We supply tooling to workshops that run milling and routing spindles with ER32 chucks. They need an ER32 spring collet that centres and grips tools with a plain 3/8 inch shank.

1. Volume: 20,000 a year, made in batches.
2. Chuck: it seats in an ISO 15488 form B socket, 8 degrees a side, 32 mm across at the gauge plane and at least 34 mm deep from there. With a nominal shank, the collet's front face lies 12.7 mm ahead of that plane. The standard sets the length at 40 mm and the largest diameter at 33 mm.
3. Nut: the standard M40 x 1.5 nut presses on the nose at 30 degrees a side. Its lip needs a groove 3.6 mm wide with a 29.2 mm floor, starting 5.5 mm behind the front face. The collet must go into the nut by hand, stay there off the chuck, and come out of the socket with the nut.
4. Range: it grips 9.525 mm h6 shanks and round shanks up to 1 mm smaller, evenly along the inserted length, and reopens by itself. Users insert at least 27 mm of shank.
5. Holding: nut thrust runs from 15 kN (dry) to 30 kN (well oiled). At 15 kN the shank must hold 25 N m of cutting torque together with 3 kN of pull. At 30 kN on a nominal shank nothing may yield.
6. Accuracy: runout of 0.015 mm at most on a test pin at the nose.
7. Speed: 20,000 rpm in a balanced chuck.
8. Environment: coolant, chips and wood dust. No sealing is needed, but users must be able to clean it with a brush. It must keep from rusting on the shelf.
9. Life: at least 300 hours of routing on nominal shanks.

**Design reasoning**

**What the nut's thrust turns into**

The collet is a double wedge. The nut pushes on a 30 degree nose, and an 8 degree socket pushes back. With friction of 0.1 (5.7 degrees), 30 kN of thrust gives 30 / tan 13.7° = 123 kN of radial force at the taper and 30 / tan 35.7° = 42 kN at the nose, 165 kN in all. At 15 kN of thrust it is half that, 82 kN.

The low figure sets the grip and the high one sets the strength. Closing the bore by 1 mm takes 0.5 / tan 8° = 3.6 mm of travel into the socket. The nut also rides 0.9 mm along the nose, so the full range takes about three turns.

**Closing a steel sleeve without a bell mouth**

The bore must shrink by 1 mm and stay parallel. Slots from one end only are the simplest cut, but the uncut end stays a closed ring. The bore then closes as a cone and grips at one end of the shank. I cut from both ends in turn, so each segment is tied to one neighbour at the front and to the other at the rear. The body becomes one closed zigzag spring, and both ends can close alike.

A 1 mm smaller bore has 3.14 mm less circumference, which the slots open at each end must take up:

- **Four from each end:** every open end narrows by 0.79 mm, and each segment shifts 0.39 mm sideways, which strains the webs hard.
- **Twelve from each end:** the strain is gentler, but the lands left in the bore are only 0.25 mm wide. With 165 kN spread over 27 mm of shank they would see about 1,040 MPa.
- **Eight from each end, 22.5 degrees apart:** the open ends narrow by 0.39 mm, the segments shift 0.2 mm, and the lands are 0.87 mm wide. They carry 165,000 / (27 x 16 x 0.87) = about 440 MPa.

I take eight. The even pitch also keeps the mass balanced.

The slots are 1 mm wide, so 0.6 mm stays open at full closing. A 0.5 mm slot would be left with 0.1 mm, and a chip could stop it. A 1.5 mm slot would cut the lands to 0.36 mm.

**Webs shaped by the saw**

Each slot's floor is the arc of a 50 mm slitting saw. If the rim only just reached the bore's radius, the floor would run out along the bore, and the rear web would be almost 16 mm long with a feathered end. So the rim dips to 1.5 mm from the axis. The floor then meets the bore at about 30 degrees, and the webs are short: 5.9 mm along the bore at the front and 6.7 mm at the rear.

At the end faces the webs stand 4.6 and 5.5 mm above the bore. Outside them each slot still breaks the surface, so no ring is left around the outside to resist closing. A 63 mm saw with the same dip would lengthen the rear web to 7.9 mm and make it stiffer. The 50 mm saw's centre passes 26.5 mm from the axis, which leaves 10 mm beside the 33 mm body for the arbor and flanges.

**Nose, groove and taper**

The standard fixes most of the outside. The front face is 27 mm across. From there the 30 degree cone reaches 33 mm just before the groove and leaves a land 0.3 mm long, so the edge that the nut pulls on isn't a knife edge.

The groove's front wall is 1.9 mm high, and this is what draws the collet out of the socket. Both roots have a 0.5 mm radius against cracking, which leaves 2.6 mm of straight floor. Behind the groove a 1 mm round runs into the ground taper. The taper ends at 24.3 mm across the small end, before its 0.3 mm chamfer.

**Steel that is both spring and wear face**

The lands need hardness and the webs need toughness. A bearing steel at 60 HRC would wear longer, but it is less tough where the webs bend. I choose 67SiCr5 spring steel, hardened through to 46 HRC, with a yield strength of about 1,350 MPa. It stays bright and is shipped under a film of oil.

**Keeping a slotted blank round**

At 20,000 a year in batches, turning from 35 mm bar suits the shape. The lathe leaves grinding stock on the cones and faces, and reams the bore to 8.5 mm. For the second chucking the jaws hold the groove's straight floor, because the taper would squeeze out of them.

Sixteen segments joined only by their webs would move in the quench and under the grinding wheel. One answer is to slit last, through hard steel, with a thin abrasive wheel on a grinder built for deep cuts. I slit the soft blank instead, in an index fixture, and let the saw leave a tie 0.4 mm thick across each slot's open end. The ties lie inside the bore's 0.5 mm of stock a side, so they hold the blank as a ring through hardening and while the cones are ground.

Bore grinding comes last, with the collet held in a master socket, and cuts the ties away. Slitting asks for one slot width throughout, and grinding for a bore that is open at both ends. Tumbling then clears burrs and tie remains from the slots.

**Bought parts and assembly**

Only the bar and the oil are bought, and the factory assembles nothing. The user wipes the faces clean, tilts the collet into the nut and snaps it upright. Then the nut is started on the chuck, the shank goes in and the nut is tightened.

**Check against the brief**

1. **Volume:** not shown yet. A bar-turned blank with one indexed slitting operation suits batches, but 20,000 collets need 320,000 slots a year, so the slitting and grinding times must be worked out.
2. **Chuck:** met. The taper is 32 mm across at 12.7 mm behind the front, the length is 40 mm and the largest diameter 33 mm. The small end sits 27.3 mm behind the gauge plane, and 30.9 mm at full closing, inside the 34 mm socket.
3. **Nut:** the nose angle (30 degrees a side) and groove sizes (3.6 mm wide, 29.2 mm floor, 5.5 mm behind the front) are met. Snapping in by hand, staying in the nut off the chuck and extraction are to be tested.
4. **Range:** met for slot room, with 0.6 mm left at each open end. Even grip along the shank, and repeated closing and reopening by the full 1 mm, are to be tested. I estimate 770 to 880 MPa across the middle of the web tips if the segments can twist freely. Their sharp corners pass yield locally, and a socket that stopped all twist would take the tips well past it. So the webs must change before release: rounded corners, and a shape worked out with the socket's hold on twist included.
5. **Holding:** at 15 kN, friction on the shank is 0.1 x 82 = 8.2 kN. The torque and pull together need 6.0 kN on a nominal shank and 6.6 kN on the smallest, so this is met by calculation on a nominal shank. The smallest also waits for the closing force named in item 7, and the slip torque is to be tested. At 30 kN the lands see about 440 MPa on average. The slotted section at the groove has 441 mm² and carries 68 MPa of direct stress. Both are well under yield; the peak pressure where the shank ends and the bending at the groove's root are to be tested.
6. **Runout:** to be tested on every collet, in a master socket with a pin.
7. **Speed:** 140 g at a mean radius of about 11 mm pulls outwards with 7 kN at 20,000 rpm. That leaves 75 kN of the lowest grip, or 7.5 kN of friction, so the grip for item 5 is still met by calculation on a nominal shank. On the smallest, which needs 6.6 kN, the force spent on closing the webs has yet to be worked out and taken off. Balance is to be tested in the chuck.
8. **Environment:** met for cleaning, as every 1 mm slot is open along the whole outside for a brush. The oil for the shelf must still be chosen and tested against rust. Coolant and dust pass straight through.
9. **Life:** to be tested.

Three weak spots stay open. The collet lasts longest on nominal shanks, which hardly bend the webs; smaller ones wait for the new webs. Only the shank stops the closing, so tightening it empty can ruin it, as can an oversize shank; the buyer must be asked whether a warning with each collet is enough. And the last 0.1 mm a side of the bore is ground after the ties have gone, so that pass depends on the master socket to hold the segments, which a trial batch must prove.

design.py (build123d, millimetres) builds the pieces and their assembly, and ends with product, the parts list, where each made piece names the folder of its shop programs. Its other words: order: each copy with the way it comes from, and how far; part_of: the larger machine; yearly: how many are made in a year; spec: the ratings, loads, sizes and flows of such a product.

FILE: design.py
"""ER32 spring collet with a 3/8 inch bore, standing on its small end."""
from math import radians, sqrt, tan
from build123d import *

LENGTH = 40
MAX_D = 33
REAR_CHAMFER = 0.3

# Seating taper: mates with the socket of an ER32 chuck, ISO 15488 form B
TAPER_ANGLE = 8
GAUGE_D = 32
GAUGE_DEPTH = 12.7  # behind the front face

# Nose and extraction groove: mate with the seat and the lip of an ER32 nut, ISO 15488
NOSE_ANGLE = 30
NOSE_LENGTH = 5.5
FACE_D = 27
GROOVE_D = 29.2
GROOVE_WIDTH = 3.6
ROOT_R = 0.5  # both roots alike
SHOULDER_R = 1
SHOULDER_DROP = 0.6  # the ground taper cuts the shoulder's round short this far behind the groove, in a crisp edge

# Bore: mates with a plain 3/8 inch shank, and closes by 1 as the nut drives the collet 3.6 into its socket.
# It runs straight through, with the same chamfer at the rear
BORE_D = 3 / 8 * 25.4
BORE_CHAMFER = 0.3

# Slots: each is open at one end, and at the other its floor rises and leaves a web
SLOTS = 8  # from each end
SLOT_WIDTH = 1
FRONT_WEB_R = 9.4  # where a rear slot's floor leaves the front face
REAR_WEB_R = 10.3  # where a front slot's floor leaves the rear face
SAW_D = 50  # the floors are arcs of the slitting saw
SAW_TIP_R = 1.5  # the saw's rim dips this near to the axis, so that the webs end short and steep

NOSE_Z = LENGTH - NOSE_LENGTH
SHOULDER_Z = NOSE_Z - GROOVE_WIDTH
TAPER_Z = SHOULDER_Z - SHOULDER_DROP
LAND_Z = LENGTH - (MAX_D - FACE_D) / 2 / tan(radians(NOSE_ANGLE))
SLOT_PITCH = 360 / (2 * SLOTS)
SAW_OFFSET = SAW_TIP_R + SAW_D / 2


def taper_r(z):
    """Radius of the seating taper at height z."""
    return GAUGE_D / 2 + (z - LENGTH + GAUGE_DEPTH) * tan(radians(TAPER_ANGLE))


def saw_inset(web_r):
    """How far from an end face the saw's centre stops, to leave a web of that radius."""
    return sqrt((SAW_D / 2) ** 2 - (SAW_OFFSET - web_r) ** 2)


# Radius at which the groove's rear wall turns into the shoulder's round
WALL_R = taper_r(TAPER_Z) - sqrt(SHOULDER_R ** 2 - (SHOULDER_R - SHOULDER_DROP) ** 2)

# Each kind of slot: its first angle, and the heights of the saw's centre at the web and at the open end
FRONT_SLOT = (0, saw_inset(REAR_WEB_R), LENGTH)
REAR_SLOT = (SLOT_PITCH, LENGTH - saw_inset(FRONT_WEB_R), 0)


def make_collet():
    with BuildPart() as collet:
        # Body: taper, groove, nose and bore
        with BuildSketch(Plane.XZ) as section:
            with BuildLine():
                outline = Polyline((WALL_R, SHOULDER_Z), (GROOVE_D / 2, SHOULDER_Z), (GROOVE_D / 2, NOSE_Z),
                                   (MAX_D / 2, NOSE_Z), (MAX_D / 2, LAND_Z), (FACE_D / 2, LENGTH),
                                   (BORE_D / 2, LENGTH), (BORE_D / 2, 0), (taper_r(0), 0), (taper_r(TAPER_Z), TAPER_Z))
                RadiusArc(outline @ 0, outline @ 1, SHOULDER_R)
            make_face()
            fillet(section.vertices().filter_by_position(Axis.X, GROOVE_D / 2, GROOVE_D / 2), ROOT_R)
            chamfer(section.vertices().sort_by_distance((taper_r(0), 0))[0], REAR_CHAMFER)
            chamfer(section.vertices().group_by(Axis.X)[0], BORE_CHAMFER)
        revolve(axis=Axis.Z)

        # Slots from the front and from the rear in turn, which make the body one zigzag spring
        for angle, web_z, open_z in (FRONT_SLOT, REAR_SLOT):
            with BuildPart(mode=Mode.PRIVATE) as saw_cut:
                with BuildSketch(Plane.XZ):
                    SlotCenterPoint((SAW_OFFSET, (web_z + open_z) / 2), (SAW_OFFSET, web_z), SAW_D)
                extrude(amount=SLOT_WIDTH / 2, both=True)
            with PolarLocations(0, SLOTS, start_angle=angle):
                add(saw_cut.part, mode=Mode.SUBTRACT)
    return collet.part


if __name__ == "__main__":
    assembly = Compound(children=[
        Location((0, 0, 0)) * make_collet(),  # Collet-1
    ])

product = {
    "name": "ER32 spring collet, 3/8 inch",
    "yearly": 20000,
    "part_of": "ER32 collet chuck",
    # The steel is 67SiCr5 bar, cut annealed and then hardened to 46 HRC, not hard strip
    "pieces": {"Collet": {"folder": "collet", "material": "spring steel", "finish": "bright steel"}},
    # All sixteen segments flex together and close the bore in parallel, from 9.525 to 8.51 across.
    "order": [{"put": ["Collet-1"]}],
    "spec": {
        "size": [MAX_D, MAX_D, LENGTH],
        "grams": 140,
        "mates": [["Collet-1", "ER32 collet"], ["Collet-1", "3/8 inch shank"]],
        # The nut's thrust at 135 N m on an oiled thread and seat. It enters at the nose cone and leaves at the
        # taper, and the two wedge the bore onto the shank with 165 kN; here it is a plain end load
        "loads": [{"on": "Collet-1", "newtons": 30000, "way": [0, 0, -1]}],
    },
}
